Hand-over after the visit to the integrator

They build automated warehouses and production lines and want an autonomous pallet handling vehicle to fit into them. It drives to a pallet standing on the floor, picks it up, carries it and sets it down on the floor elsewhere. No stacking. They would take 200 a year, and their own fitters install and service them.

**Load**
- 1,000 kg a pallet. Goods may sit off centre, with up to 650 kg on one side.
- Pallets are 1,000 mm wide and 1,200 mm long, entered from the 1,000 mm end. The top deck's underside is 100 mm above the floor. There is 700 mm between the outer blocks, and the middle block is 145 mm wide.
- Bottoms are closed: boards 22 mm thick and 145 mm wide lie across the way in at both ends and in the middle.

**Space**
- At most 1,700 mm long, 1,350 mm wide and 1,000 mm high. It passes under conveyors.
- It must turn round, laden, in an aisle 2.1 m wide.
- At most 600 kg with its battery, because it rides with its pallet in a goods lift rated at 1,600 kg.

**Duty**
- 1 m/s laden on level floor, and ramps of 3 per cent.
- Pallet aboard within 40 s of stopping in front of it.
- 80 pallets a day, 250 days a year, for five years. Each is picked up once and set down once, which makes 200,000 lifts.
- 8 hours on a charge.
- Indoors, 0 to 50 °C.

**People**
- Staff walk in the same aisles, so ISO 3691-4 applies.
- An operator must be able to stop it and give it orders at the vehicle.
- If the battery is flat, two people must be able to release it and tow it out of the way.

## Design

**What the pallet and the aisle ask**

Between bottom boards and top deck there are 78 mm. Half the load is 500 kg, the worst side 650 kg. Laden, vehicle and pallet come to about 1,530 kg.

**1. Carry the pallet on the vehicle**

A pallet truck with its drive under the cabinet turns about one end. The pallet's far corner then lies √(500² + 1,409²) = 1,495 mm out and sweeps a 3.0 m circle. So the pallet rides on the vehicle, with the drive axle at mid-length. The chassis is an E: three legs under a deck 150 mm high, and two forks in the slots between them. The vehicle's rear corner runs at 916 mm and the pallet's at √(500² + 783²) = 929 mm, a circle of 1.86 m.

**2. Let the forks stand on the floor**

The forks run out 1,230 mm, which leaves 52 mm between tail and pallet. Lifting from a mast would tip the vehicle: the load's centre is 852 mm behind the rearmost caster mount, a moment of 9.81 × 0.852 = 8.4 kN m. Even 600 kg concentrated at the nose gives only 5.9 × 1.32 = 7.8 kN m. So each fork has two folding legs with rollers, which come down between the bottom boards.

The forks go in low, the legs unfold, the forks roll home under the raised pallet, and the legs lower it onto the deck. At full height the fork's top is at 290 mm, so the pallet's bottom passes 40 mm above the deck.

**3. A lift within 60 mm**

- The fork is 60 mm high and enters 30 mm above the floor: 8 mm over the boards, 10 mm under the deck.
- A ball screw pulls both hips through two drawbars. Pulled, it can't buckle.
- When the blade meets the pallet, the legs are already 40 mm down and a roller moves about 3.8 mm for each millimetre of pull. With 45 kg of fork, 545 × 9.81 × 3.8 = 20 kN. Lifting from flat would ask nearly twice that.
- A 44 N m gearmotor on a 10 mm lead gives 2π × 44 × 0.9 / 0.010 = 25 kN, and 36 kN at its 64 N m peak. 650 kg ask 26 kN before friction, briefly.
- Drawbars are S355, 40 × 8 mm with 25 mm holes: 36,000 / (2 × 15 × 8) = 150 MPa.
- With the pallet against the masts, its centre is 642 mm from the blade's root, and at full height the rollers stand at 290 and 820 mm. The rear one therefore carries 352 / 530 = 66 per cent: with its share of the fork 3.5 kN of a centred load, and 4.4 kN with 650 kg on one side. A roller for 400 kg bears only 3.9 kN, so all four are rated for 510 kg, which is 5.0 kN.
- Pins are hardened 42CrMo4. Bronze blocks guide the drawbars in slots whose ends are the stops.

**4. Forks that float**

Forks fixed rigidly to the carriage would load it wherever the floor dips. Instead, each fork's heel runs on rollers in two grooved masts with 210 mm of travel, 10 mm more than the 200 mm rise. Eccentric collars set the hanging forks level.

**5. Reach**

One carriage bridges the centre leg and runs on track rollers between hardened guide bars. Two roller chains draw it. At 5 per cent rolling resistance, 1,116 kg ask 0.55 kN. The 22 N m drive gives 22 / 0.0229 = 0.96 kN.

**6. Grip that grows with the load**

Drive wheels sprung for 2.2 kN each would take 4.4 of the empty vehicle's 5.2 kN off the casters. So each wheel shares a rocker with a front caster. The pivot is 272 mm from the wheel and 298 mm from the caster mount, which gives the wheel about half. I expect 2.2 kN a wheel laden. At a friction of 0.6 that brakes 1,530 kg at 1.7 m/s².

A 3 per cent ramp asks 450 N plus about 300 N rolling. Two 43 N m drives on 130 mm wheels give 1,320 N. The rockers tilt 2.1° each way, and the ramp is 1.7°. Two casters on a bogie carry the centre leg, and one stands under each outer leg's rear.

**7. A frame round the parked carriage**

The rocker pivots lie outboard of the load and roll the outer legs inward, where the parked carriage leaves no room for a cross beam. The 12 mm base plate, two 6 mm portal ribs and the battery shelf close a frame round it. The shelf must therefore be screwed on before any load.

**8. Cables to a fork that reaches and floats**

Drag chains with a 48 mm radius lie in the centre leg. The thickest cable, 7.5 mm, needs 5 × 7.5 = 37.5 mm. From carriage to fork the cables hang in a 220 mm loop between two clamps, which takes up the float.

**9. People, stopping and towing**

Four corner scanners, safety edges, fork-tip bumpers and two stop buttons act through a safety relay on contactors and drives. The vehicle can't drive unless the forks are home. A spring-return key releases the traction brakes from a separate 0.8 Ah supply, and they draw 1 A. The lidar sits on a low pedestal on the cabinet, which keeps the vehicle low enough for the conveyors.

**Making 200 a year**

- Chassis, carriage and cabinet: laser-cut S235 and S355, bent and welded. No tooling pays at this volume. Bearing seats are reamed after welding.
- Covers: 2 mm DC01, folded, with ground seams.
- Forks: 10 mm side bars and a 5 mm folded blade, S355.
- Pins, hubs and shafts: turned. Masts: milled from wear steel.
- Cable ducts, clamps and hoods: PA12 powder, printed.
- Bought: gearmotors, ball screws, chains, casters, rollers, battery, scanners, drives and controller.

**Assembly and service**

1. Weld and coat the chassis and cabinet frame.
2. Bolt in the rockers with their drives, each on four screws; fit bogie and casters.
3. Fit guides, carriage, reach drive and chains.
4. Build the forks on the bench, slide them in from the rear, screw their masts to the carriage and set them level.
5. Set the cable loops; fit scanners, lights and decks.
6. Fit the cabinet frame, battery and shell.

The battery slides out through a side door. The shell comes off on six screws at the back, once its leads are unplugged.

**Check against the brief**

- 1,000 kg, centred: met by lift force and load rollers; the frame is to be tested. I estimate 1 to 2 mm of sag at the nose.
- 650 kg on one side: met by the lift's peak force and the load rollers; the frame is to be tested. The rear roller bears 4.4 kN against 5.0 kN rated, which leaves a tenth for goods that also sit toward the fork's tip, by about 50 mm; the buyer must say how far theirs do.
- Pallet: met in width. The forks measure 610 mm over both, of 700 mm, with 274 mm between them for the 145 mm block. The height is open, as below.
- Size: met, at 1,522 × 1,200 × 867 mm of 1,700 × 1,350 × 1,000 mm. The pallet overhangs the tail by 22 mm.
- Aisle: met, 1.86 m of 2.1 m.
- Mass: met, 530 kg of 600 kg; 1,530 kg of 1,600 kg in the goods lift.
- Speed: met, 1.1 m/s at 165 rpm for 1 m/s.
- Ramp: met for traction. With the drive wheels at its foot, the ramp is 23 mm high under the nose and the front casters have raised the nose by 13 mm, so 10 of the 15 mm ground clearance are used, and the nose's sag takes 1 to 2 mm more. Clearance is open until that sag is worked out.
- 40 s: met, about 30 s plus ramps: out 8, up 7, home 7, down 7.
- 200,000 lifts: to be tested. At an estimated mean pull of 10 kN the screw's thrust bearing lasts about 280,000.
- 8 hours: to be tested. 51.2 V × 40 Ah allows 256 W on average from a new battery. The 24 V side takes about 96 W; the drives' share must be worked out from the buyer's distances.
- 0 to 50 °C and ISO 3691-4: to be tested; the wedge below keeps the standard open.
- Operator controls: met, with a touchscreen and two stop buttons.
- Towing: met for release, for 20 minutes, which take 0.33 of the supply's 0.8 Ah; the pull is to be tested.
- 200 a year: not costed.

**Trade-offs and open points**

- An 800 mm wide pallet with 600 mm between its outer blocks doesn't fit over 610 mm of forks.
- The scanners miss a wedge along each closed side. Whoever crosses the band beside it latches the stop until reset. From the cabinet's front, goods can hide someone who still stands there, so the reset works only if a push button on each side of the cabinet, from where that closed side can be seen along its whole length, has been pressed in the last 20 s; that costs a walk round the cabinet. Someone who steps in behind the operator's back within those 20 s is still missed. A 3 s warning by the sounder after each reset isn't in the model yet, and wouldn't detect anyone. Before release each wedge needs a safety sensor, and the relay, with one input free, more inputs.
- The side and front edges trip the stop only at a touch, and hardly give; the scanners must stop the vehicle before that. In the wedge they can't: there the edges need more give than the turning vehicle's stopping distance.
- 8 mm over the boards depends on careful setting of the forks. Their sag, the play in masts and carriage and the floor's unevenness must still be summed against it.

design.py (build123d, millimetres) builds the pieces and their assembly, and ends with product, the parts list, where each made piece names the folder of its shop programs. Its other words: bodies: what moves as one, the first standing still; joins: how the copies of a body hold; joints: a tree, each at 0 in the pose drawn; stops: copies that meet at the end of a range; loops: pins that close a linkage; couples: gears, screws, belts and cables; followers: pushed along until they touch; rolls: how it runs on the floor; springs: their two ends; cables: drawn only; order: each copy with the way it comes from, and how far; show: about six seconds of the product at work; along: threaded on before the wire is fixed; carries: the load of its use; yearly: how many are made in a year; spec: the ratings, loads, sizes and flows of such a product; drives: what moves each axis; tools: tool points with their payload. Part 1 of 6:

FILE: design.py
"""Autonomous pallet handling vehicle for 1,000 kg: an E-shaped chassis, a cabinet, and two forks on one reach carriage, which lift themselves on folding legs."""
import math
from functools import cache

from build123d import *


# ---------------------------------------------------------------- chassis
HALF_WIDTH, HALF_LENGTH = 600, 761
BASE_Z, BASE_T = 15, 12
FLOOR = BASE_Z + BASE_T
DECK_TOP, DECK_T = 150, 5
DECK_Z = DECK_TOP - DECK_T
RIM = 2  # the bumper stands this far beyond the covers
SIDE_X, BACK_Y, NOSE_Y, FACE_Y = HALF_WIDTH - RIM, HALF_LENGTH - RIM, RIM - HALF_LENGTH, -706
NOSE_X, CAB_X = 199, 449
SKIN_T, FRONT_R, REAR_R = 4, 95, 130
SCAN_TOP, SCAN_RUN, SCANNER_IN, SCANNER_EAR = 74, 54, 38, 36  # the scanner slot runs SCAN_RUN past each end of the corner's arc
LIGHT_Z, LIGHT_T, LIGHT_RUN, LIGHT_DEPTH = 121, 8, 21, 12
LIGHT_EAR, LIGHT_EAR_IN, LIGHT_EAR_RUN, LIGHT_HOLE = 16, 15, 32, 5  # a light guide's two ears, whose wide holes let the acrylic grow, and the tabs under them
BUMPER_T, BUMPER_NOTCH = 4, (431, 456, -682)  # a ribbon safety edge on the base plate's edge, and the way in for its leads
TAIL_X, TAIL_ZS, TAIL_LEAD = 118, (30, 85), (-30, 40)  # the safety bumper on the end of the centre leg
CENTRE_X, CENTRE_T, CENTRE_TOP, CENTRE_END, CENTRE_DECK_X = 122, 8, 143, 745, 91
SLOT_X, WALL_T = 320, 6
SLOT_END_Y = -536
REST_W, REST_YS, REST_R = 23, (600, 670), 6  # a lug on each side of a slot, under a parked fork's skirts, which bears whoever steps on the fork
SLING_D, SLING_HOLES = 30, [(-330, 65), (700, 65)]  # for slings and tow hooks
RIB_T, RIB_FLANGE, RIB_YS = 6, 40, (-395, -225, 215, 400)
LOOM_XS, LOOM_Z, LOOM_D = (346, 377), 104, 26  # power and signal ways through the ribs
RIB_X = SLOT_X + WALL_T
SHORT_RIB, LONG_RIB = 164, SIDE_X - SKIN_T - RIB_X  # the two front ribs end short of the rocker
RIBS = list(zip(RIB_YS, (SHORT_RIB, SHORT_RIB, LONG_RIB, LONG_RIB)))
DECK_SCREW_END, DECK_SCREW_IN = 39, 26
DECK_TAB, DECK_TABS = 36, ((576, -530), (576, -200), (344, 730))
SPINE_T, SPINE_Y, CAP_X, CAP_T, CAP_END = 8, -560, 25, 8, 665
CAP_SCREWS = [(x, y) for y in (-440, -60, 320, 645) for x in (-16, 16)]
CROSSOVER_YS = (160, 250)  # windows in the spine for the trailing cables
READER, READER_EAR, READER_UP, READER_WINDOW = (470, 330), 40, 60, 66

# ---------------------------------------------------------------- casters and traction
CASTER_X, CASTER_YS = 450, (-570, 550)  # y
BOGIE_Y, BOGIE_RUN, BOGIE_T, BOGIE_LUG = 475, 86, 12, 19  # the centre leg stands on two casters in tandem, which share its load
CASTERS = [(s * CASTER_X, y, -30) for y in CASTER_YS for s in (-1, 1)] + [(0, BOGIE_Y + s * BOGIE_RUN, 30) for s in (-1, 1)]  # x, y, swivel
CASTER_H, CASTER_D, CASTER_TRAIL, CASTER_WELL = 103, 75, 30, 160
CASTER_PLATE_T, CASTER_HOLES = 6, [(x, y) for x in (-30, 30) for y in (-40, 40)]
SEAT_X, SEAT_Y, SEAT_T = 58, 94, 8
PERCH_X, PERCH_Y, PERCH_T = 44, 55, 10  # half the plate over a caster on a rocker or on the bogie, and its thickness on a rocker
WHEEL_X, WHEEL_W = 545, 40
WHEEL_D, WHEEL_RIM, WHEEL_WEB, WHEEL_RECESS, WHEEL_PCD, WHEEL_SPIGOT = 130, 100, 10, 78, 45, 20
AXLE_Z = WHEEL_D / 2
# each suspension arm is a rocker between a drive wheel and a front caster, so the wheel's grip grows with the load; its pivot lies over 100 mm ahead of the lightest vehicle's centre of mass
SWING_X, SWING_T, SWING_Y, SWING_Z, SWING = 500, 20, -272, 70, 2.1  # the arm, its pivot and its angle each way (10 mm at the wheel)
HUB_L, HUB_D, LUG_T, LUG_GAP = 88, 30, 10, 1.4
HUB_X, BOGIE_Z = SWING_X + (SWING_T - HUB_L) / 2, CASTER_H - HUB_D / 2
SHOE_T, SHOE_HOLES = 8, [(x, y) for x in (-31, 31) for y in (-24, 24)]  # the plate that carries an arm's two lugs
SHOES = [(s * (HUB_X + HUB_L / 2), SWING_Y) for s in (-1, 1)]
DRIVE_PILOT, DRIVE_HOLES = 70, [(a, b) for a in (-38, 38) for b in (-38, 38)]
OUTPUT_L = WHEEL_X - WHEEL_WEB / 2 - SWING_X
STOP_D, STOP_H, STOP_RUN = 25, 10, 150  # a rubber buffer under each half of a rocker
ROCKER_STOPS = [(s * (SWING_X + SWING_T / 2), SWING_Y + e * STOP_RUN) for s in (-1, 1) for e in (-1, 1)]

# ---------------------------------------------------------------- reach
REACH = 1230
TRACK_Z = 89
TRACK_SLOT, TRACK_D, TRACK_YS, BOSS_D = 21, 26, (-700, -530), 18
GUIDE, GUIDE_END, GUIDE_PLAY, GUIDE_SCREW_YS = 15, 742, 0.4, range(-700, 701, 100)
GUIDE_X = CENTRE_X - CENTRE_T - GUIDE
GUIDE_ZS = (TRACK_Z - (TRACK_D + GUIDE) / 2, TRACK_Z + (TRACK_D + GUIDE) / 2 + GUIDE_PLAY)
TRACKS = list(zip(TRACK_YS, (TRACK_Z + GUIDE_PLAY, TRACK_Z)))  # the forks' weight lifts the front rollers against the upper guides
POST_X, POST_TOP, POST_T, LEDGE_T, POST_YS = 85, 125, 15, 3, (-650, -390, -130, 130, 390, 650)
NIP_T, NIP_Z, NIP_YS, DECK_NOSE_Y, DECK_NOTCH = 4, 66, (-684, -618), -690, (38, -578)  # guards of the idlers and the drive sprockets
BUFFER_L, STOP_L = 10, 18
STOP_Y = -TRACK_YS[0] + TRACK_D / 2 + BUFFER_L
SWITCH_Y, SWITCH_Z = -708, 52
STRIP_T, STRIP_ZS, STRIP_SCREW_YS = 4, (31, 61), (-730, -520, -310, -100, 100, 310, 520, 730)  # the side rollers' track on each centre wall
SIDE_PLAY, SIDE_LUG_T, SIDE_LUG_R, SIDE_LUG_TAIL, COLLAR_D = 0.1, 12, 14, 25, 13  # a side roller's lug, and the eccentric collar of a KRE22 or KRE26 roller
CHAIN_X, CHAIN_Z, CHAIN_W, CHAIN_H, CHAIN_PITCH, CHAIN_LINKS = 70, 100, 12, 8.2, 9.525, 300  # 06B roller chain
SPROCKET_TEETH, SPROCKET_R, SPROCKET_Y = 15, 22.9, -665
IDLER_Y = SPROCKET_Y + (CHAIN_LINKS - SPROCKET_TEETH) / 2 * CHAIN_PITCH
SHAFT_D, SHAFT_L, SHAFT_KEY_XS = 18, 154, (-59, 0, 59)
STAND_X, STAND_T, STAND_HOLES = 30, 20, [(x, y) for x in (-22, 22) for y in (-47, 47)]
AXLE_D, IDLER_BORE, IDLER_W, TENSION_X, SLACK, TAKE_UP = 20, 15, 13, 50, 12, 24  # the idlers' axle; its take-up is 1.8% of the chain, and more than a pair of links
CARRIAGE_Y, CARRIAGE_T, CARRIAGE_Z, CARRIAGE_TOP, BRIDGE_Z = -553, 12, 45, 215, 156
CHEEK_X, CHEEK_T, CHEEK_TOP, FINGER_XS = 128, 15, 280, (96, 110)
CHEEK_YS, SIDE_ROLLER_X = (TRACK_YS[0] - 22, TRACK_YS[1] + 22), CENTRE_X + STRIP_T + SIDE_PLAY + TRACK_D / 2
FOOT_Z = CHAIN_Z + SPROCKET_R + CHAIN_H / 2
ANCHOR_T, ANCHOR_W, ANCHOR_HOLES, CHAIN_PIN_D = 10, 22, [(-5.5, 135), (5.5, 135)], 3.3
FOOT_X = CHAIN_X - ANCHOR_W / 2
TRAIL_X, TRAIL_W, TRAIL_H, TRAIL_R, TRAIL_END_YS, LINK_L, LINK_HOLES = 45, 27, 15, 48, (50, -575), 30, [(0, 12), (0, 23)]  # a fork's drag chain and its end links
TRAIL_TOP = FLOOR + 2 * TRAIL_R + TRAIL_H
TROUGH_T, TROUGH_H, BRACKET_T = 3, 20, 4
DUCT_X, DUCT_Y, DUCT_Z, DUCT_R, DUCT_ANGLE = 80, -511, 135.5, 38, 60  # the duct that leads a fork's cables round the deck's edge and through the cheek in two arcs
DUCT_W, DUCT_H, DUCT_WALL, DUCT_FLANGE = 21, 8, 1.5, 4
DUCT_END = (DUCT_X + 2 * DUCT_R * math.sin(math.radians(DUCT_ANGLE)), DUCT_Z + 2 * DUCT_R * (1 - math.cos(math.radians(DUCT_ANGLE))))
DUCT_SCREWS = [(DUCT_Y + s * 20, 175) for s in (-1, 1)]

# ---------------------------------------------------------------- forks: x across, u from the blade's root, h above the fork's underside
FORK_L, FORK_W, FORK_H, FORK_X, FORK_TOP, LIFT_TOP = 1220, 168, 60, 221, 90, 290
FORK_Y, FORK_Z, RISE = HALF_LENGTH - FORK_L, FORK_TOP - FORK_H, LIFT_TOP - FORK_TOP
FLOAT = RISE + 10  # the masts' travel, with a reserve for a floor that rises under the forks
BLADE_T, BLADE_R, SKIRT_H, SKIRT_US, TONGUE_X = 5, 6.5, 2, (46, 1168), 41
TIP_X, TIP_U, TIP_HS, TIP_EAR = 60, FORK_L - 25, (10, 58), 3  # a fork's last 25 mm are a safety bumper
FLAT_X = FORK_W / 2 - BLADE_T - BLADE_R - 1.5
BAR_X, BAR_T, BAR_LOW, BAR_HIGH, BAR_END = 56, 10, 8, FORK_H - BLADE_T, TIP_U - 2  # the fork's mechanism, from here to the cabinet
HEEL_US, HEEL_HS, HEEL_TOP, HEEL_PLAY, ROOT_T, ROOT_HS = (4, 40), (70, 170), 188, 0.2, 12, (92, 148)  # the heel stands far enough back to leave 25 mm between mast plate and bulkhead
HEEL_U = sum(HEEL_US) / 2
HEELS = [(HEEL_U + s * HEEL_PLAY / 2, h) for s, h in zip((-1, 1), HEEL_HS)]  # staggered by their play; the rollers' eccentrics set a hanging fork level and parallel to its mate
COLLAR_WASHER_T = 2  # it passes a heel roller's collar, so that the nut clamps the side bar
MAST_X, MAST_T, MAST_W, MAST_ZS, GROOVE, LOW_ROLLER_D, FLARE_ZS = 67.5, 25, 40, (75, 435), 12.5, 22, (103, 115)
MAST_Y, MAST_PLATE_T, MAST_SCREW_X, MAST_SCREW_ZS, MOTOR_WAY = FORK_Y + HEEL_U - MAST_W / 2, 8, 86, (295, 338, 381, 424), (68.5, 306)
# each leg's roller comes down between a closed pallet's bottom boards; its places are measured from its link's pivot
PIVOT_US, PIVOT_H, KNEE_H, SCREW_H, ARM_L = (350, 880), 41, 15, 30, 135
ROLLER_D, ROLLER_W, ROLLER_U = 50, 70, -32
KNEE = (math.sqrt(ARM_L**2 - (PIVOT_H - KNEE_H) ** 2), KNEE_H)
HIP, FOOT = (KNEE[0] + math.sqrt(ARM_L**2 - (SCREW_H - KNEE_H) ** 2), SCREW_H), (ROLLER_U, ROLLER_D / 2)
LINK_ANGLE = math.degrees(math.asin((KNEE_H - PIVOT_H) / ARM_L))
LEG_T, LEG_EYE, ARM_T, ARM_EYE, WEB_T, WEB_RUN = 9.5, 14, 7.5, 13, 6, (14, 44)  # leg plates and links are ground to thickness
LINK_PLAY, LEG_PLAY, HIP_PLAY = 1, 0.6, 0.8  # on each side
KNEE_HUB_D, HIP_HUB_D, HIP_EYE, HIP_X, CROSS_PIN_D = 28, 32, 20, BAR_X - HIP_PLAY, 5
PIN_D, TOP_PIN_D, PIN_PLAY, PIN_SEAT, BUSH_D, BUSH_L, ARM_BUSH_L, BUSH_FLANGE, CLIP_T, CIRCLIP_T = 16, 20, 0.04, 15.97, 18, 16, 7, 0.9, 1.3, 1.2
ARM_X = BAR_X - LINK_PLAY - BUSH_FLANGE - ARM_T
LEG_X = ARM_X - BUSH_FLANGE - LEG_PLAY - LEG_T
DRAW_X, DRAW_T, DRAW_H, SLIDE, SLIDE_D, SLIDE_SEAT, SLOT_R = 67, 8, 40, 28, 32, 25, 6
TOP_PIN_X, TRUNNION_X, FOOT_PIN_X = DRAW_X + DRAW_T + 3, 23, LEG_X + LEG_T + 4
LEAD, NUT_D, NUT_L, NUT_FLANGE, NUT_HOLES = 10, 40, 85, 12, [(a, b) for a in (-18, 18) for b in (-18, 18)]  # DIN 69051 nut for a 25 x 10 screw
BLOCK_L, BLOCK_HS, NUT_END_U = 70, (4, 54), 130  # the nut block, and its rear face with the legs right out
THRUST_U, THRUST_L, THRUST_H, THRUST_D, THRUST_W, NEEDLE_D, SEAL_D, SEAL_W, LAND_L = -16, 65, 50, 35, 10, 26, 37, 7, 12.5
MOTOR_PILOT, PILOT_DEPTH, MOTOR_HOLES, MOTOR_L = 40, 14, [(a, b) for a in (-18.4, 18.4) for b in (-18.4, 18.4)], 255
STUB_D, STUB_US, STUB_KEY = 18, (THRUST_U - 31, THRUST_U + 3), 28  # the screw's end in the gearbox's hollow shaft
NOSE_T, NOSE_U, CONDUIT_D = 15, SKIRT_US[1] + 1, 8
TIP_HOLES, EAR_HOLES, NOSE_SCREWS = ([(s * x, (NOSE_U + TIP_U) / 2) for s in (-1, 1)] for x in (11, 28, 42))
BLADE_SCREW_US = (60, 300, 410, 680, 820, 940)
CONNECTOR_L, CONNECTOR_H, CONNECTOR_X = 25, SCREW_H + 8, 180.5  # a lift motor's connector box, and where the power cable enters it, from the vehicle's middle
LIFT_DS, LIFT_LANES = (7.5, 6, 4.5), (-6, 1.2, 7)  # a fork's power cable, signal cable and tip lead, and where they lie in the drag chain and the duct
# between cheek and lift motor they hang side by side in a service loop, down from a clamp on the carriage and up into one on the fork
SERVICE_X, SERVICE_BELLY = 177.5, (-634, 37)  # the power cable's plane, and (y, z) of the loop's lowest point with the fork down
SERVICE_DOWN, SERVICE_UP, SERVICE_RUN = 35, 45, 13  # the cables' slope in the two clamps, and each leg of their bend from the fork's clamp to the connector box
SERVICE_LANES = [lane - LIFT_LANES[0] for lane in LIFT_LANES]
JAW_W, JAW_WALL, JAW_LEG, JAW_SLIT, JAW_GRIP, JAW_FLARE, PINCH_RUN, PINCH_L = 12, 2, 10.5, 1.5, 0.3, 38, 6, 16  # the jaw of both clamps, and its pinch screw
CHEEK_FOOT, CHEEK_EARS, FORK_FOOT, FORK_EARS = 4, (-23, 28), 3, (-21, 16.5)  # each clamp's foot, and its screws below and above the power cable
PEG_HOLE, PEG_PLAY, PEG_L, CHEEK_PEGS, FORK_PEGS = 4.5, 0.4, 2.5, (-10, 16), (-10, 6)  # the pegs that locate each foot
CABLE_ARM_X, CABLE_ARM_T, CABLE_ARM_HS, TIE_US = 187, 3, (6.5, 48.5), (-60, -130, -200)  # the fork's arm for its clamp, beside the motor, and the ties of the tip lead under it


def foot_drop(pull):
    """How far a leg's roller goes down when its hip is pulled so far toward the link's pivot."""
    pivot, hip = complex(0, PIVOT_H), complex(*HIP) - pull
    span = hip - pivot
    knee = pivot + span / 2 - 1j * span / abs(span) * math.sqrt(ARM_L**2 - abs(span) ** 2 / 4)
    return FOOT[1] - (hip + (knee - hip) * (complex(*FOOT) - complex(*HIP)) / (complex(*KNEE) - complex(*HIP))).imag


def pull_for(drop):
    return min((k / 10 for k in range(1600)), key=lambda pull: abs(foot_drop(pull) - drop))


STROKE = pull_for(FORK_Z + RISE)
NUT_U = NUT_END_U + STROKE
SLIDE_US = (NUT_U - BLOCK_L / 2, *[u + HIP[0] for u in PIVOT_US])

# ---------------------------------------------------------------- cabinet
CAB_TOP, CAB_BACK, CAB_CHAMFER, COVER_T, COVER_R, NOSE_TOP = 740, -490, 46, 2, 2, 173
COVER_LOW = FLOOR + COVER_T + COVER_R
LEAN = math.degrees(math.atan2(FACE_Y - NOSE_Y, CAB_TOP - CAB_CHAMFER - NOSE_TOP))
NOSE_TABS, WING_TAB, TAB_W, TAB_L, TAB_HOLE, CLINCH_D = (-163, 78, 163), 78, 52, 34, 26, 6.4  # the cover's feet
WELL_LOW, WELL_KNEE, WELL_TOP, WELL_XS, WELL_TILT, WELL_SPLAY = 555, 609, CAB_TOP - COVER_T, (108, 166), 23, 32
PLATE_T, PLATE_RIM = 2, 5
SCREEN_W, SCREEN_H, SCREEN_S, SCREEN_CUT, SCREEN_DEPTH = 203, 149, 119, (192, 138), 30
BUTTON_HOLE, BUTTON_X, BUTTON_SS, LOW_BUTTON_X, LOW_BUTTON_S = 22.3, 131, (162, 106), 65, 21  # 22 mm control units
BUTTONS = [(-BUTTON_X, BUTTON_SS[0]), (-BUTTON_X, BUTTON_SS[1]), (-LOW_BUTTON_X, LOW_BUTTON_S), (0, LOW_BUTTON_S),
           (LOW_BUTTON_X, LOW_BUTTON_S), (BUTTON_X, BUTTON_SS[1]), (BUTTON_X, BUTTON_SS[0])]
CONFIRM = (-600, 657)  # (y, z) of the push button on each side of the cabinet, which confirms that side clear before a reset
WINDOW_W, WINDOW_H, WINDOW_Z, WINDOW_SCREW_X, WINDOW_SCREW_DROP = 105, 37, 336, 40, 39
CAMERA_HOLE_X = 22.5
RECESS_X, RECESS_H, RECESS_Z, RECESS_DEPTH, FUNNEL_DEPTH = 112, 53, 87.5, 10, 14
RECESS_STUDS = [(x, z) for x in (-70, 70) for z in (-38, 38)]
LOW_STOP, SOCKET = (-84, 2), (86, -3)
PEDESTAL_X, PEDESTAL_YS, PEDESTAL_FRONT, PEDESTAL_BEVEL, PEDESTAL_DROP = 57, (-619, -524), 31, 15, 12
LIDAR_TILT, LIDAR_UP = 26, 46
PEDESTAL_HOLES = [(x, y) for x in (-44, 44) for y in (-602, -541)]
LIDAR_HOLES = [(x, y) for x in (-18, 18) for y in (-24, 12)]
SOUNDER_Y, HOOD_CABLE_Y, HOOD_CABLE_D = -584, -545, 20
DOOR_YS, DOOR_ZS, DOOR_GAP, DOOR_FLANGE, DOOR_OPEN = (-678, -502), (237, 619), 2, 22, 100
HINGE_X, HINGE_Y, HINGE_SEAT = 439, -666, 5.98
LATCH_Y, LATCH_Z, LATCH_H = -538, 430, 110
ANTENNA_X, ANTENNA_Z = 422, 367
PAD_X, PAD_TOP, PAD_T, PAD_LEAD = 345, 450, 20, (29, 430)  # the safety pad round the carriage's opening in the bulkhead
SHELF_Z, SHELF_T, SHELF_X, SHELF_Y, CLEAT_T = 310, 8, 420, -690, 8  # the inside of the cabinet, from here on
SHELF_BOLTS = [(x, y) for x in (-352, 352) for y in (-670, -520)]
FRAME_T = 6
BULKHEAD_Y, SHELF_TOP = CAB_BACK - FRAME_T, SHELF_Z + SHELF_T
RISER_Y = BULKHEAD_Y - 3  # where the raised front end of a slot wall stops
PORTAL_Y, PORTAL_XS = RISER_Y - RIB_T, (400, 420, 390)  # the rib outside that end, and its edge at the base plate, the deck and the cleat
TIE_Z, TIE_W = DECK_Z - 3 * RIB_T, 90  # the plate from there to the first short rib, which it meets under the bend
UPRIGHT_X, GUSSET_X, HIGH_Z, HIGH_Y = 40, -413, 617, -645
TAB_IN = 14
SHELL_SCREWS = [(s * (CAB_X - COVER_T - TAB_IN), z, s * -90) for s in (-1, 1) for z in (190, 660)] + [(x, CAB_TOP - COVER_T - TAB_IN, 0) for x in (-300, 300)]
BATTERY_X, BATTERY_Y, BATTERY, BATTERY_BOLT_X, TRAY_T, PLUG_Z = 50, -578, (345, 145, 290), 407, 3, 390
CATCH_X, PULL_OUT, CATCH_LIFT = 380, 150, 4  # a screw head in the tray stops the pack until it is lifted over
PLUG_BODY, PLUG_EAR, PLUG_GUIDE, PLUG_FLOAT = (32, 15), 43, 25, 1.5
PANEL_T, PANEL_XS, PANEL_ZS = 6, (-405, 18), (322, 660)
PANEL_Y = BULKHEAD_Y - PANEL_T
PANEL_SCREWS = [(x, z) for x in (-395, 6) for z in (333, 648)]
SERVOS, SERVO_EAR = [(-365 + 55 * k, 415) for k in range(5)], 71
CONTACTORS, CONTACTOR_EAR = [(-95, 380), (-45, 380)], 34
PRECHARGE, PRECHARGE_EAR = (-3, 375), 26
FUSE, FUSE_EAR, BUS, BUS_EAR = (-50, 470), 48, (-255, 525), 130
DIN, DIN_L, DIN_EAR, DIN_XS = (-268, 610), 244, 114, (-345, -297, -247, -189)
BACKUP, BACKUP_SIZE, BACKUP_EAR = (-375, 225), (84, 100, 84), 56
BOARD, BOARD_SIZE, BOARD_HOLES, STANDOFF = (-70, 580), (120, 80), [(a, b) for a in (-55, 55) for b in (-35, 35)], 10
BOARD_PLUGS = {"inlet": (-40, 26), "controller": (-14, 26), "switch": (12, 26), "safety": (38, 26),
               **{f"light {k + 1}": (-44 + 14 * k, -26) for k in range(4)}, "sounder": (16, -26), "control": (38, -26)}
RESISTOR, RESISTOR_EAR, BACK_CAMERA_Z = (-170, 698), 76, 690
CONTROLLER, CONTROLLER_HOLES = (290, -572), [(a, b) for a in (-106, 106) for b in (-50, 50)]
CLEAR = {3: 3.4, 4: 4.5, 5: 5.5, 6: 6.6, 8: 9, 10: 11}
PITCH = {3: 0.5, 4: 0.7, 5: 0.8, 6: 1, 8: 1.25, 10: 1.5}

SIDES = (-1, 1)
CUT = Mode.SUBTRACT
X, Y, Z, NX, NY, NZ = (1, 0, 0), (0, 1, 0), (0, 0, 1), (-1, 0, 0), (0, -1, 0), (0, 0, -1)


# ================================================================ frames
def along(x, y=0, z=0):
    """A plate that stands lengthwise: its sketch is (y, z), its thickness goes toward +x."""
    return Location(Plane((x, y, z), x_dir=Y, z_dir=X))


def across(x, y, z=0):
    """A plate that stands crosswise: its sketch is (x, z), its thickness goes toward the front."""
    return Location(Plane((x, y, z), x_dir=X, z_dir=NY))


def aim(at, way, x_dir=None):
    return Location(Plane(at, x_dir=x_dir, z_dir=way))


def pair(x, t, y=0, z=0):
    """Two lengthwise plates of thickness t, whose inner faces lie x to each side."""
    return [along(-x - t, y, z), along(x, y, z)]


def face_y(z):
    """The leaning middle facet of the front cover at height z."""
    return NOSE_Y + (z - NOSE_TOP) * math.tan(math.radians(LEAN))


def up_face(z):
    return (z - NOSE_TOP) / math.cos(math.radians(LEAN))


def up_well(z):
    return (z - WELL_LOW) / math.cos(math.radians(WELL_TILT))


FACE = Pos(0, NOSE_Y, NOSE_TOP) * Rot(90 - LEAN, 0, 0)
WELL = Pos(0, face_y(WELL_LOW), WELL_LOW) * Rot(90 - WELL_TILT, 0, 0)
WINDOW = FACE * Pos(0, up_face(WINDOW_Z), -COVER_T)
RECESS = across(0, NOSE_Y, RECESS_Z)
LIDAR = Pos(0, PEDESTAL_YS[0], CAB_TOP + PEDESTAL_FRONT) * Rot(LIDAR_TILT, 0, 0) * Pos(0, LIDAR_UP, 0)
CONNECTOR_Y = FORK_Y + THRUST_U - MOTOR_L + CONNECTOR_L
# the middle of the power cable in each clamp of the right fork: x points outboard, z along the cable
CHEEK_CLAMP = Pos(SERVICE_X, DUCT_Y - LIFT_LANES[0], DUCT_END[1]) * Rot(90 + SERVICE_DOWN, 0, 0) * Pos(0, 0, SERVICE_X - DUCT_END[0])
FORK_CLAMP = Pos(SERVICE_X, CONNECTOR_Y + SERVICE_RUN, FORK_Z + CONNECTOR_H) * Rot(90 - SERVICE_UP, 0, 0) * Pos(0, 0, -SERVICE_RUN)
HALVES = [Rot(0, 0, 180), Location()]  # left and right of what is turned end for end
FORKS = [Pos(s * FORK_X, FORK_Y, FORK_Z) for s in SIDES]
ARCS = [(FRONT_R, FACE_Y + FRONT_R, -1), (REAR_R, BACK_Y - REAR_R, 1)]  # radius, y of its centre, end of the vehicle
FRONT_CORNERS, REAR_CORNERS = ([Pos(s * (SIDE_X - r), y, 0) * Rot(0, 0, math.degrees(math.atan2(e, s))) for s in SIDES] for r, y, e in ARCS)
WING_ANGLE = math.degrees(math.atan2(FACE_Y - NOSE_Y, CAB_X - NOSE_X))
WING_TABS = [Pos(s * NOSE_X, NOSE_Y, FLOOR) * Rot(0, 0, s * WING_ANGLE) * Pos(s * WING_TAB, 0, 0) for s in SIDES]
LOW_TABS = [Pos(x, NOSE_Y, FLOOR) for x in NOSE_TABS]
TAB_HOLES = [(tab * Pos(0, TAB_HOLE, 0)).position for tab in WING_TABS + LOW_TABS]
DECK_SCREWS = [(RIB_X + x, y + DECK_SCREW_IN) for y, width in RIBS for x in (DECK_SCREW_END, width - DECK_SCREW_END)] + list(DECK_TABS)


# ================================================================ features
def polygon(points):
    """A face through (x, y) or (x, y, corner radius)."""
    area = sum(a[0] * b[1] - b[0] * a[1] for a, b in zip(points, points[1:] + points[:1]))
    points = points if area > 0 else points[::-1]
    face = Face(Wire.make_polygon([p[:2] for p in points]))
    for p in points:
        if len(p) > 2:
            face = face.fillet_2d(p[2], [min(face.vertices(), key=lambda v: math.hypot(v.X - p[0], v.Y - p[1]))])
    return face


def mirrored(half):
    """An outline that is symmetric about x = 0, from its right half."""
    return half + [(-p[0], *p[1:]) for p in reversed(half)]


def outline(points, mode=Mode.ADD):
    add(polygon(points), mode=mode)


def rect(x0, x1, y0, y1, mode=Mode.ADD, r=0):
    outline([(x, y, r) if r else (x, y) for x, y in ((x0, y0), (x1, y0), (x1, y1), (x0, y1))], mode)


def holes(d, points):
    with Locations(*points):
        Circle(d / 2, mode=CUT)


def slot(a, b, w, mode=CUT):
    with Locations(((a[0] + b[0]) / 2, (a[1] + b[1]) / 2)):
        SlotCenterToCenter(math.dist(a, b), w, rotation=math.degrees(math.atan2(b[1] - a[1], b[0] - a[0])), mode=mode)


def block(x0, x1, y0, y1, z0, z1, mode=Mode.ADD):
    with Locations(((x0 + x1) / 2, (y0 + y1) / 2, (z0 + z1) / 2)):
        Box(abs(x1 - x0), abs(y1 - y0), abs(z1 - z0), mode=mode)


def rods(d, starts, way, length, mode=Mode.ADD):
    with Locations(*[aim(at, way) for at in starts]):
        Cylinder(d / 2, length, align=(Align.CENTER, Align.CENTER, Align.MIN), mode=mode)


def bores(d, starts, way, depth):
    rods(d, starts, way, depth, CUT)


def blind_holes(d, starts, way, depth):
    """Tapped holes, with the tap drill going on for three pitches to its point."""
    r, end = (d - PITCH[d]) / 2, depth + 3 * PITCH[d]
    hole = Solid.revolve(Plane.XZ * polygon([(0, 0), (d / 2, 0), (d / 2, depth), (r, depth), (r, end), (0, end + r / math.tan(math.radians(59)))]), 360, Axis.Z)
    add([aim(at, way) * hole for at in starts], mode=CUT)


def countersinks(d, points, z):
    with Locations(*[(x, y, z) for x, y in points]):
        CounterSinkHole(CLEAR[d] / 2, 1.12 * d, counter_sink_angle=90)


def turned(profile, mode=Mode.ADD):
    """Revolves (radius, z) about z."""
    revolve(Plane.XZ * polygon(profile), Axis.Z, mode=mode)


def strip(path, t, r):
    """The section of bent sheet: path is its outer face, turning left at each bend of inside radius r (one, or one for each point)."""
    ways = [(Vector(*b) - Vector(*a)).normalized() for a, b in zip(path, path[1:])]
    radii = r if isinstance(r, list) else [r] * len(path)
    lefts = [Vector(-w.Y, w.X) for w in ways]
    outer, inner = [], []
    for k, (p, r) in enumerate(zip(path, radii)):
        a, b = lefts[max(k - 1, 0)], lefts[min(k, len(lefts) - 1)]
        q = Vector(*p) + (a + b) * (t / (1 + a.dot(b)))
        turn = a.cross(b).Z
        outer.append((*p, r + t * (turn > 0)) if abs(turn) > 1e-6 else p)
        inner.append((q.X, q.Y, r + t * (turn < 0)) if abs(turn) > 1e-6 else (q.X, q.Y))
    return polygon(outer + inner[::-1])


def folded(facets, folds, hollow=False, t=COVER_T, r=COVER_R):
    """Sheet behind the facets that show (corners anticlockwise as seen), bent along folds (facet, facet, from, to); hollow if they are the bends' inside."""
    faces = [Face(Wire.make_polygon(f)) for f in facets]
    normals, bends = [f.normal_at() for f in faces], []
    sign, seen = (-1, r) if hollow else (1, r + t)
    for i, j, a, b in folds:
        a, b, n, m = Vector(a), Vector(b), normals[i] * sign, normals[j] * sign
        half, way = math.radians(n.get_angle(m)) / 2, (b - a).normalized()
        centre = a - (n + m).normalized() * (seen / math.cos(half))
        wall = Face(Wire.make_polygon([centre + n * k + (b - a) * s for k, s in ((r, 0), (r + t, 0), (r + t, 1), (r, 1))]))
        bends.append(Solid.revolve(wall, math.degrees(2 * half), Axis(centre, n.cross(m))))
        for k in (i, j):
            side, a2, b2 = normals[k].cross(way) * (seen * math.tan(half)), a - way * 2 * t, b + way * 2 * t
            faces[k] = max(faces[k].cut(Face(Wire.make_polygon([a2 - side, b2 - side, b2 + side, a2 + side]))).faces(), key=lambda f: f.area)
    plates = [Solid.extrude(f, n * -t) for f, n in zip(faces, normals)]
    add(plates[0].fuse(*plates[1:], *bends, tol=1e-4))


def short_of(a, b, at_a, at_b):
    """The line from a to b, less a length at each end."""
    way = (b - a).normalized()
    return a + way * at_a, b - way * at_b


# ================================================================ chassis
def base_edge(inset=0):
    """The right half of the bumper's outer edge."""
    side, front, back = HALF_WIDTH - inset, FACE_Y - RIM + inset, HALF_LENGTH - inset
    return [(NOSE_X, -back), (CAB_X, front), (side, front, FRONT_R + RIM - inset), (side, back, REAR_R + RIM - inset), (SLOT_X, back)]


def fork_rest(edge, way):
    """A lug on a slot's edge, from front to back."""
    (front, back), tip = REST_YS, edge + way * REST_W
    return [(edge, front, REST_R), (tip, front, REST_R), (tip, back, REST_R), (edge, back, REST_R)]


@cache
def make_base_plate():
    fork_slot = [*fork_rest(SLOT_X, -1)[::-1], (SLOT_X, SLOT_END_Y, 6), (CENTRE_X, SLOT_END_Y, 6), *fork_rest(CENTRE_X, 1)]
    with BuildPart() as part:
        with BuildSketch():
            outline(mirrored(base_edge(BUMPER_T) + fork_slot + [(CENTRE_X, CENTRE_END + WALL_T + RIM)]))
            holes(CASTER_WELL, [c[:2] for c in CASTERS])
            rect(-HUB_L / 2 - LUG_GAP, HUB_L / 2 + LUG_GAP, BOGIE_Y - BOGIE_RUN, BOGIE_Y + BOGIE_RUN, CUT)
            for s in SIDES:
                rect(s * (RIB_X + 4), s * (WHEEL_X + 29), -AXLE_Z - 7, AXLE_Z + 7, CUT, r=10)
                rect(s * BUMPER_NOTCH[0], s * BUMPER_NOTCH[1], NOSE_Y, BUMPER_NOTCH[2], CUT, r=5)
                holes(3, [(s * TRAIL_X, TRAIL_END_YS[0] + y) for _, y in LINK_HOLES])
            holes(6, ROCKER_STOPS)
            holes(8, [(x + a, y + b) for x, y in SHOES for a, b in SHOE_HOLES])
            holes(5, [(p.X, p.Y) for p in TAB_HOLES])
            holes(READER_WINDOW, [READER])
            holes(4, [(READER[0] + s * READER_EAR, READER[1]) for s in SIDES])
        extrude(amount=BASE_T)
    return part.part


@cache
def make_side_bumper():
    with BuildPart() as part:
        with BuildSketch():
            outline(base_edge()[1:] + base_edge(BUMPER_T)[:0:-1])
        extrude(amount=BASE_T)
    return part.part


@cache
def make_front_bumper():
    with BuildPart() as part:
        with BuildSketch():
            outline(mirrored(base_edge()[:2] + base_edge(BUMPER_T)[1::-1]))
        extrude(amount=BASE_T)
    return part.part


@cache
def make_tail_bumper():
    with BuildPart() as part:
        with BuildSketch():
            rect(-TAIL_X, TAIL_X, *TAIL_ZS, r=4)
        extrude(amount=HALF_LENGTH - CENTRE_END - WALL_T)
    return part.part


@cache
def make_slot_wall():
    """The inner wall of an outer leg; its front end rises to carry the cabinet."""
    with BuildPart() as part:
        with BuildSketch():
            rect(SHELF_Y, BACK_Y - SKIN_T, FLOOR, DECK_Z)
            rect(SHELF_Y, RISER_Y, DECK_Z, SHELF_Z - CLEAT_T)
            holes(SLING_D, SLING_HOLES)
        extrude(amount=WALL_T)
    return part.part


@cache
def make_shelf_cleat():
    length = RISER_Y - SHELF_Y
    with BuildPart() as part:
        with BuildSketch():
            rect(-18, SHELF_BOLTS[-1][0] - SLOT_X, SHELF_Y, SHELF_Y + length)
            holes(CLEAR[8], [(0, y) for _, y in SHELF_BOLTS[:2]])
        extrude(amount=CLEAT_T)
    return part.part


@cache
def make_portal_rib():
    """With the shelf above and the base plate below, the two ribs close a frame round the carriage, which keeps the outer legs from rolling inward. The left one carries the backup supply."""
    top = SHELF_Z - CLEAT_T
    with BuildPart() as part:
        with BuildSketch():
            outline([(RIB_X, FLOOR), *zip(PORTAL_XS, (FLOOR, DECK_Z, top)), (RIB_X, top)])
            holes(LOOM_D, [(x, LOOM_Z) for x in LOOM_XS])
            holes(4, [(-BACKUP[0], BACKUP[1] + s * BACKUP_EAR) for s in SIDES])
        extrude(amount=RIB_T)
    return part.part


@cache
def make_rib_tie():
    """Leads an outer leg's side thrust from its first short rib into the portal rib, above the looms."""
    with BuildPart() as part:
        with BuildSketch():
            outline([(RIB_X, RISER_Y), (RIB_X + TIE_W, RISER_Y), (RIB_X + SHORT_RIB, RIB_YS[0]), (RIB_X, RIB_YS[0])])
        extrude(amount=RIB_T)
    return part.part


def side_skin():
    path, slit = [(CAB_X + 0.5, FACE_Y), (SIDE_X, FACE_Y), (SIDE_X, BACK_Y), (SLOT_X, BACK_Y)], LIGHT_T + 0.4
    with BuildPart() as part:
        extrude(Pos(0, 0, FLOOR) * strip(path, SKIN_T, [0, FRONT_R - SKIN_T, REAR_R - SKIN_T, 0]), DECK_Z - FLOOR, dir=Z)
        for r, y, e in ARCS:
            for run, low, high in ((SCAN_RUN, 0, SCAN_TOP), (LIGHT_RUN, LIGHT_Z, LIGHT_Z + slit)):
                block(SIDE_X - r - run, HALF_WIDTH, y - e * run, y + e * (r + 1), low, high, CUT)
            for at, way in (((SIDE_X - r - LIGHT_RUN, y + e * r), (0, -e, 0)), ((SIDE_X, y - e * LIGHT_RUN), NX)):  # the round ends of a light's slot
                bores(slit, [(*at, LIGHT_Z + slit / 2)], way, SKIN_T)
    return part.part


@cache
def make_right_skin():
    return side_skin()


@cache
def make_left_skin():
    with BuildPart() as part:
        add(side_skin())
        mirror(about=Plane.YZ, mode=Mode.REPLACE)
    return part.part


def corner_face(r, back):
    """What lies within radius r of a corner's centre and its two tangents, cut off at x = back."""
    tip = r * math.sqrt(2)
    return [(back, back - tip), (tip, 0, r), (back, tip - back)]


def chord(r, run):
    """How far out, and half how long, is the chord that meets a corner's skin at run beyond its arc."""
    return (r - SKIN_T - run) / math.sqrt(2), (r - SKIN_T + run) / math.sqrt(2)


@cache
def make_corner_wall(r):
    half = chord(r, SCAN_RUN)[1] - 0.5
    with BuildPart() as part:
        with BuildSketch():
            rect(-half, half, FLOOR, SCAN_TOP)
        extrude(amount=SKIN_T)
    return part.part


@cache
def make_scanner_shelf(r):
    wall, half = chord(r, SCAN_RUN)
    with BuildPart() as part:
        with BuildSketch():
            outline(corner_face(r - SKIN_T, wall - SKIN_T))
            rect(0, r, 1 - half, half - 1, Mode.INTERSECT)
            holes(43, [(r - SCANNER_IN, 0)])
            holes(4, [(r - SCANNER_IN, s * SCANNER_EAR) for s in SIDES])
        extrude(amount=SKIN_T)
    return part.part


def light_ears(r):
    """Where a corner's light guide is screwed down; x points at the skin."""
    return [Rot(0, 0, s * 45) * Pos(r - SKIN_T - LIGHT_EAR_IN, s * LIGHT_EAR_RUN) for s in SIDES]


@cache
def make_light_guide(r):
    """Fills the slot in a corner; its ears lie behind the skin. It comes out on two screws, and the scanner under it then lifts out."""
    half = chord(r, LIGHT_RUN)[1] - 0.5
    with BuildPart() as part:
        with BuildSketch():
            outline(corner_face(r, 0))
            rect(0, 2 * r, -half, half, Mode.INTERSECT)
            outline(corner_face(r - SKIN_T - 0.1, 0))
            outline(corner_face(r - LIGHT_DEPTH, -1), CUT)
            rect(0, 2 * r, -half - 10, half + 10, Mode.INTERSECT)
            with Locations(*light_ears(r)):
                RectangleRounded(LIGHT_EAR + 4, LIGHT_EAR, 2)
                Circle(LIGHT_HOLE / 2, mode=CUT)
        extrude(amount=LIGHT_T)
    return part.part


@cache
def make_light_tab():
    with BuildPart() as part:
        with BuildSketch():
            rect(-LIGHT_EAR / 2, LIGHT_EAR_IN, -LIGHT_EAR / 2, LIGHT_EAR / 2)
            holes(4, [(0, 0)])
        extrude(amount=RIB_T)
    return part.part


@cache
def make_leg_rib(width):
    with BuildPart() as part:
        extrude(along(-width / 2) * strip([(RIB_FLANGE, DECK_Z), (0, DECK_Z), (0, FLOOR)], RIB_T, RIB_T), width, dir=X)
        offsets = [s * (RIB_X + width / 2 - x) for x in LOOM_XS for s in SIDES]
        bores(LOOM_D, [(x, 0, LOOM_Z) for x in offsets], Y, RIB_T)
        bores(6, [(s * (width / 2 - DECK_SCREW_END), DECK_SCREW_IN, DECK_Z) for s in SIDES], NZ, RIB_T)
    return part.part


@cache
def make_deck_tab():
    with BuildPart() as part:
        with BuildSketch():
            Rectangle(DECK_TAB, DECK_TAB)
            holes(6, [(0, 0)])
        extrude(amount=RIB_T)
    return part.part


def side_deck():
    with BuildPart() as part:
        with BuildSketch():
            outline([(CAB_X + 0.5, FACE_Y), (SIDE_X, FACE_Y, FRONT_R), (SIDE_X, BACK_Y, REAR_R), (SLOT_X, BACK_Y, 3), (SLOT_X, CAB_BACK + 0.5), (CAB_X + 0.5, CAB_BACK + 0.5)])
        extrude(amount=DECK_T)
        countersinks(6, DECK_SCREWS, DECK_T)
    return part.part


@cache
def make_right_deck():
    return side_deck()


@cache
def make_left_deck():
    with BuildPart() as part:
        add(side_deck())
        mirror(about=Plane.YZ, mode=Mode.REPLACE)
    return part.part


@cache
def make_centre_deck():
    """It slides in from the rear, under the carriage; its two prongs cover the drive sprockets."""
    with BuildPart() as part:
        with BuildSketch():
            outline(mirrored([(*DECK_NOTCH, 10), (DECK_NOTCH[0], DECK_NOSE_Y, 3), (CENTRE_DECK_X, DECK_NOSE_Y, 3), (CENTRE_DECK_X, CENTRE_END + WALL_T, 3)]))
        extrude(amount=DECK_T)
        countersinks(6, CAP_SCREWS, DECK_T)
    return part.part


GUIDE_SCREWS = [(y, z) for z in GUIDE_ZS for y in GUIDE_SCREW_YS] + [(s * (STOP_Y + STOP_L / 2 + 3), TRACK_Z) for s in SIDES]
STRIP_SCREWS = [(y, SWITCH_Z) for y in STRIP_SCREW_YS]


@cache
def make_centre_wall():
    """The bosses of the track rollers pass through its long slot."""
    with BuildPart() as part:
        with BuildSketch():
            rect(-CENTRE_END, CENTRE_END, FLOOR, CENTRE_TOP)
            slot(*[(s * (3 - TRACK_YS[0]), sum(GUIDE_ZS) / 2) for s in SIDES], TRACK_SLOT)
            holes(8, [(SWITCH_Y, SWITCH_Z)])
            holes(4, STRIP_SCREWS)
        extrude(amount=CENTRE_T)
        countersinks(6, GUIDE_SCREWS, CENTRE_T)
    return part.part


TENSION_SCREWS = [(s * TENSION_X, CHAIN_Z) for s in SIDES]


@cache
def make_end_wall():
    with BuildPart() as part:
        with BuildSketch():
            outline(mirrored([(CENTRE_X, FLOOR), (CENTRE_X, CENTRE_TOP), (CENTRE_DECK_X, CENTRE_TOP), (CENTRE_DECK_X - 2, DECK_Z)]))
            holes(CLEAR[8], TENSION_SCREWS)
            holes(8, [TAIL_LEAD])
        extrude(amount=WALL_T)
    return part.part


@cache
def make_spine():
    """The idlers' axle drops into the slot in its rear end, and slides in it as the chains are tensioned. Its arch over the bogie is the bogie's stop."""
    arch, way, entry = BOGIE_RUN + CASTER_WELL / 2, AXLE_D / 2 + 0.2, IDLER_Y - SLACK
    top = CASTER_H + BOGIE_T + (BOGIE_RUN + PERCH_Y) * math.sin(math.radians(SWING))
    with BuildPart() as part:
        with BuildSketch():
            rect(SPINE_Y, CENTRE_END, FLOOR, DECK_Z - CAP_T)
            rect(BOGIE_Y - arch, BOGIE_Y + arch, 0, top, CUT, r=15)
            for middle in CROSSOVER_YS:
                outline([(middle - 30, 0), (middle + 30, 0), (middle + 30, FLOOR + 30, 10), (middle - 30, FLOOR + 30, 10)], CUT)
            holes(60, [(v, 85) for v in (-420, -280, -140, 0)])
            slot((entry, CHAIN_Z), (IDLER_Y + TAKE_UP, CHAIN_Z), 2 * way)
            rect(entry - way, entry + way, CHAIN_Z, DECK_Z, CUT)
        extrude(amount=SPINE_T)
    return part.part


@cache
def make_spine_cap():
    with BuildPart() as part:
        with BuildSketch():
            rect(-CAP_X, CAP_X, CAB_BACK, CAP_END)
            holes(6, CAP_SCREWS)
        extrude(amount=CAP_T)
    return part.part


@cache
def make_guide_post():
    """Ties the wall above the slot to the base plate, round the guides."""
    wall = CENTRE_X - CENTRE_T
    with BuildPart() as part:
        with BuildSketch():
            rect(POST_X, wall, FLOOR, POST_TOP)
            rect(GUIDE_X - 0.5, wall, GUIDE_ZS[0] - GUIDE / 2 - 0.5, GUIDE_ZS[1] + GUIDE / 2 + 0.5, CUT)
        extrude(amount=POST_T)
    return part.part

@cache
def make_slot_ledge():
    """A smooth floor for the gap beside the centre deck: a finger in it meets no post for the carriage to shear it on."""
    with BuildPart() as part:
        with BuildSketch():
            rect(POST_X, CENTRE_X - CENTRE_T, -CENTRE_END, CENTRE_END)
        extrude(amount=LEDGE_T)
    return part.part


@cache
def make_chain_trough():
    """One side of the way in which a drag chain lies."""
    with BuildPart() as part:
        with BuildSketch():
            rect(TRAIL_END_YS[1], TRAIL_END_YS[0], FLOOR, FLOOR + TROUGH_H)
        extrude(amount=TROUGH_T)
    return part.part


@cache
def make_nip_guard():
    """Keeps a finger in the deck's gap from where the chain runs onto its idler; its step clears the chain anchor."""
    front, step = POST_YS[-1] - POST_T / 2, CARRIAGE_Y - CARRIAGE_T + REACH + 6
    with BuildPart() as part:
        with BuildSketch():
            outline([(front, NIP_Z), (CENTRE_END, NIP_Z), (CENTRE_END, POST_TOP), (step, POST_TOP, 3), (step, CHAIN_Z + 8, 3), (front, CHAIN_Z + 8)])
        extrude(amount=NIP_T)
    return part.part


@cache
def make_sprocket_guard():
    """Closes the side of a drive sprocket, up to the deck's prong."""
    with BuildPart() as part:
        with BuildSketch():
            rect(*NIP_YS, NIP_Z, CENTRE_TOP, r=3)
        extrude(amount=NIP_T)
    return part.part


@cache
def make_caster_seat():
    top = CASTER_H + SEAT_T
    with BuildPart() as part:
        extrude(along(-SEAT_X) * strip([(SEAT_Y, FLOOR), (SEAT_Y, top), (-SEAT_Y, top), (-SEAT_Y, FLOOR)], SEAT_T, 1.5 * SEAT_T), 2 * SEAT_X, dir=X)
        bores(8, [(x, y, top) for x, y in CASTER_HOLES], NZ, SEAT_T)
    return part.part


@cache
def make_motor_pad():
    with BuildPart() as part:
        with BuildSketch():
            rect(-STAND_X, STAND_X, -58, 58, r=5)
            holes(6, STAND_HOLES)
        extrude(amount=STAND_T)
    return part.part


# ================================================================ traction
@cache
def make_pivot_shoe():
    """It carries both lugs, so that they are reamed and pinned on the bench, and the whole drive unit lifts out on four screws."""
    with BuildPart() as part:
        with BuildSketch():
            RectangleRounded(HUB_L + 2 * LUG_T + 12, 72, 5)
            holes(CLEAR[8], SHOE_HOLES)
        extrude(amount=SHOE_T)
    return part.part


@cache
def make_pivot_lug():
    with BuildPart() as part:
        with BuildSketch():
            outline(mirrored([(30, FLOOR + SHOE_T), (18, SWING_Z + 20, 12)]))
            holes(PIN_SEAT, [(0, SWING_Z)])
        extrude(amount=LUG_T)
    return part.part


def suspension_arm():
    """From the gearbox's flange, over both buffers, to a nose that passes above the caster's wheels."""
    low, high, back, caster = AXLE_Z - 49, AXLE_Z + 49, SWING_Z + 35, CASTER_YS[0]
    belly = FLOOR + STOP_H + (STOP_RUN + STOP_D / 2) * math.tan(math.radians(SWING))
    nose, chin, brow = caster - 35, CASTER_D + 5, CASTER_H + PERCH_T + 8
    with BuildPart() as part:
        with BuildSketch():
            outline([(-50, low, 8), (50, low, 8), (50, high, 8), (-50, high, 8), (-80, back, 20), (SWING_Y - STOP_RUN, back, 20), (caster + 80, brow, 20), (nose, brow, 6), (nose, chin, 6),
                     (caster + 60, chin, 20), (SWING_Y - STOP_RUN - STOP_D, belly, 20), (-62, belly, 8)])
            holes(DRIVE_PILOT + 0.1, [(0, AXLE_Z)])
            holes(HUB_D + 0.3, [(SWING_Y, SWING_Z)])
        extrude(amount=SWING_T)
        countersinks(8, [(a, AXLE_Z + b) for a, b in DRIVE_HOLES], SWING_T)
    return part.part


@cache
def make_right_suspension_arm():
    return suspension_arm()


@cache
def make_left_suspension_arm():
    """Both arms point the same way, so that driving and braking load the two wheels alike."""
    with BuildPart() as part:
        add(suspension_arm())
        mirror(about=Plane.XY.offset(SWING_T / 2), mode=Mode.REPLACE)
    return part.part


@cache
def make_arm_hub():
    r, b, c = HUB_D / 2, BUSH_D / 2, 0.5
    with BuildPart() as part:
        turned([(b + c, 0), (r - c, 0), (r, c), (r, HUB_L - c), (r - c, HUB_L), (b + c, HUB_L), (b, HUB_L - c), (b, c)])
    return part.part


@cache
def make_caster_perch():
    """Welded to the inside of a rocker's nose; the front caster is screwed under it."""
    with BuildPart() as part:
        with BuildSketch():
            edge = SWING_X - CASTER_X
            outline([(-PERCH_X, -PERCH_Y, 8), (edge, -PERCH_Y, 8), (edge, PERCH_Y + 15), (-PERCH_X, PERCH_Y, 8)])
            holes(8, CASTER_HOLES)
        extrude(amount=PERCH_T)
    return part.part


@cache
def make_bogie_plate():
    """An arm hub is welded under its middle, and a caster is screwed under each end."""
    with BuildPart() as part:
        with BuildSketch():
            RectangleRounded(2 * PERCH_X, 2 * (BOGIE_RUN + PERCH_Y), 8)
            holes(8, [(x, y + s * BOGIE_RUN) for s in SIDES for x, y in CASTER_HOLES])
        extrude(amount=BOGIE_T)
    return part.part


@cache
def make_bogie_lug():
    """Its hole lies in line with the long slots of the centre walls, through which reamer and pin go in."""
    with BuildPart() as part:
        with BuildSketch():
            outline(mirrored([(BOGIE_LUG, FLOOR), (BOGIE_LUG, BOGIE_Z + BOGIE_LUG, 14)]))
            holes(PIN_SEAT, [(0, BOGIE_Z)])
        extrude(amount=LUG_T)
    return part.part


def ring(outer, inner, height):
    with BuildPart() as part:
        with BuildSketch():
            Circle(outer / 2)
            holes(inner, [(0, 0)])
        extrude(amount=height)
    return part.part


WHEEL_SCREWS = [(WHEEL_PCD / 2 * math.cos(math.radians(60 * k)), WHEEL_PCD / 2 * math.sin(math.radians(60 * k))) for k in range(6)]


@cache
def make_wheel_hub():
    r, w, web, recess, bore = WHEEL_RIM / 2 + 0.04, WHEEL_W / 2, WHEEL_WEB / 2, WHEEL_RECESS / 2, WHEEL_SPIGOT / 2
    with BuildPart() as part:
        turned([(recess, -w), (r - 1, -w), (r, 1 - w), (r, w - 1), (r - 1, w), (recess, w), (recess, web), (bore, web), (bore, 0.5 - web), (bore + 0.5, -web), (recess, -web)])
        bores(CLEAR[6], [(x, y, -web) for x, y in WHEEL_SCREWS], Z, WHEEL_WEB)
    return part.part


# ================================================================ reach
@cache
def make_guide_bar():
    with BuildPart() as part:
        Box(GUIDE, 2 * GUIDE_END, GUIDE)
        bores(6, [(GUIDE / 2, y, 0) for y in GUIDE_SCREW_YS], NX, GUIDE)
    return part.part


@cache
def make_wear_strip():
    """The side rollers run on its lower half, under the screws; the two strips are shimmed parallel within 0.2 mm."""
    with BuildPart() as part:
        with BuildSketch():
            rect(-CENTRE_END, CENTRE_END, *STRIP_ZS)
            holes(CLEAR[8], [(SWITCH_Y, SWITCH_Z)])
        extrude(amount=STRIP_T)
        countersinks(4, STRIP_SCREWS, STRIP_T)
    return part.part


@cache
def make_stop_block():
    with BuildPart() as part:
        with BuildSketch():
            rect(0, STOP_L, 0.2 - TRACK_D / 2, TRACK_D / 2 - 0.2)
            holes(6, [(STOP_L / 2 + 3, 0)])
        extrude(amount=GUIDE)
    return part.part


@cache
def make_end_buffer():
    with BuildPart() as part:
        with BuildSketch():
            rect(1 - GUIDE / 2, GUIDE / 2 - 1, 2 - TRACK_D / 2, TRACK_D / 2 - 2, r=1)
        extrude(amount=BUFFER_L)
    return part.part


@cache
def make_cross_shaft():
    r, end = SHAFT_D / 2 - 0.01, SHAFT_L / 2
    with BuildPart() as part:
        turned([(0, -end), (r - 1, -end), (r, 1 - end), (r, end - 1), (r - 1, end), (0, end)])
        with BuildSketch(Plane.XZ.offset(3.5 - SHAFT_D / 2)):
            for x in SHAFT_KEY_XS:
                slot((0, x - 6), (0, x + 6), 6, Mode.ADD)  # DIN 6885 keyway
        extrude(amount=-4, mode=CUT)
    return part.part


def pin_profile(d, ends, grooves=(), root=12, width=CLIP_T + 0.2):
    """A pin for a hole of d along z, with lead-ins, and clip grooves that start at the given z (DIN 6799 unless their sizes are given)."""
    r, c, (low, high) = (d - PIN_PLAY) / 2, 0.8, ends
    cuts = [p for z in grooves for p in ((r, z), (root / 2, z), (root / 2, z + width), (r, z + width))]
    return [(0, low), (r - c, low), (r, low + c), *cuts, (r, high - c), (r - c, high), (0, high)]


IDLER_CLIP_X = CHAIN_X + IDLER_W / 2 + 0.1


def idler_axle_profile():
    shoulder = CHAIN_X - IDLER_W / 2 - 0.1
    half = [(AXLE_D / 2, shoulder), ((IDLER_BORE - PIN_PLAY) / 2, shoulder), *pin_profile(IDLER_BORE, (0, IDLER_CLIP_X + 3.6), [IDLER_CLIP_X])[3:]]
    return [(r, -z) for r, z in half[::-1]] + half


@cache
def make_idler_axle():
    """It carries both idlers; two screws through the end wall draw it back and hold it level."""
    with BuildPart() as part:
        turned(idler_axle_profile())
        bores(8, [(-AXLE_D / 2, 0, s * TENSION_X) for s in SIDES], X, AXLE_D)
    return part.part
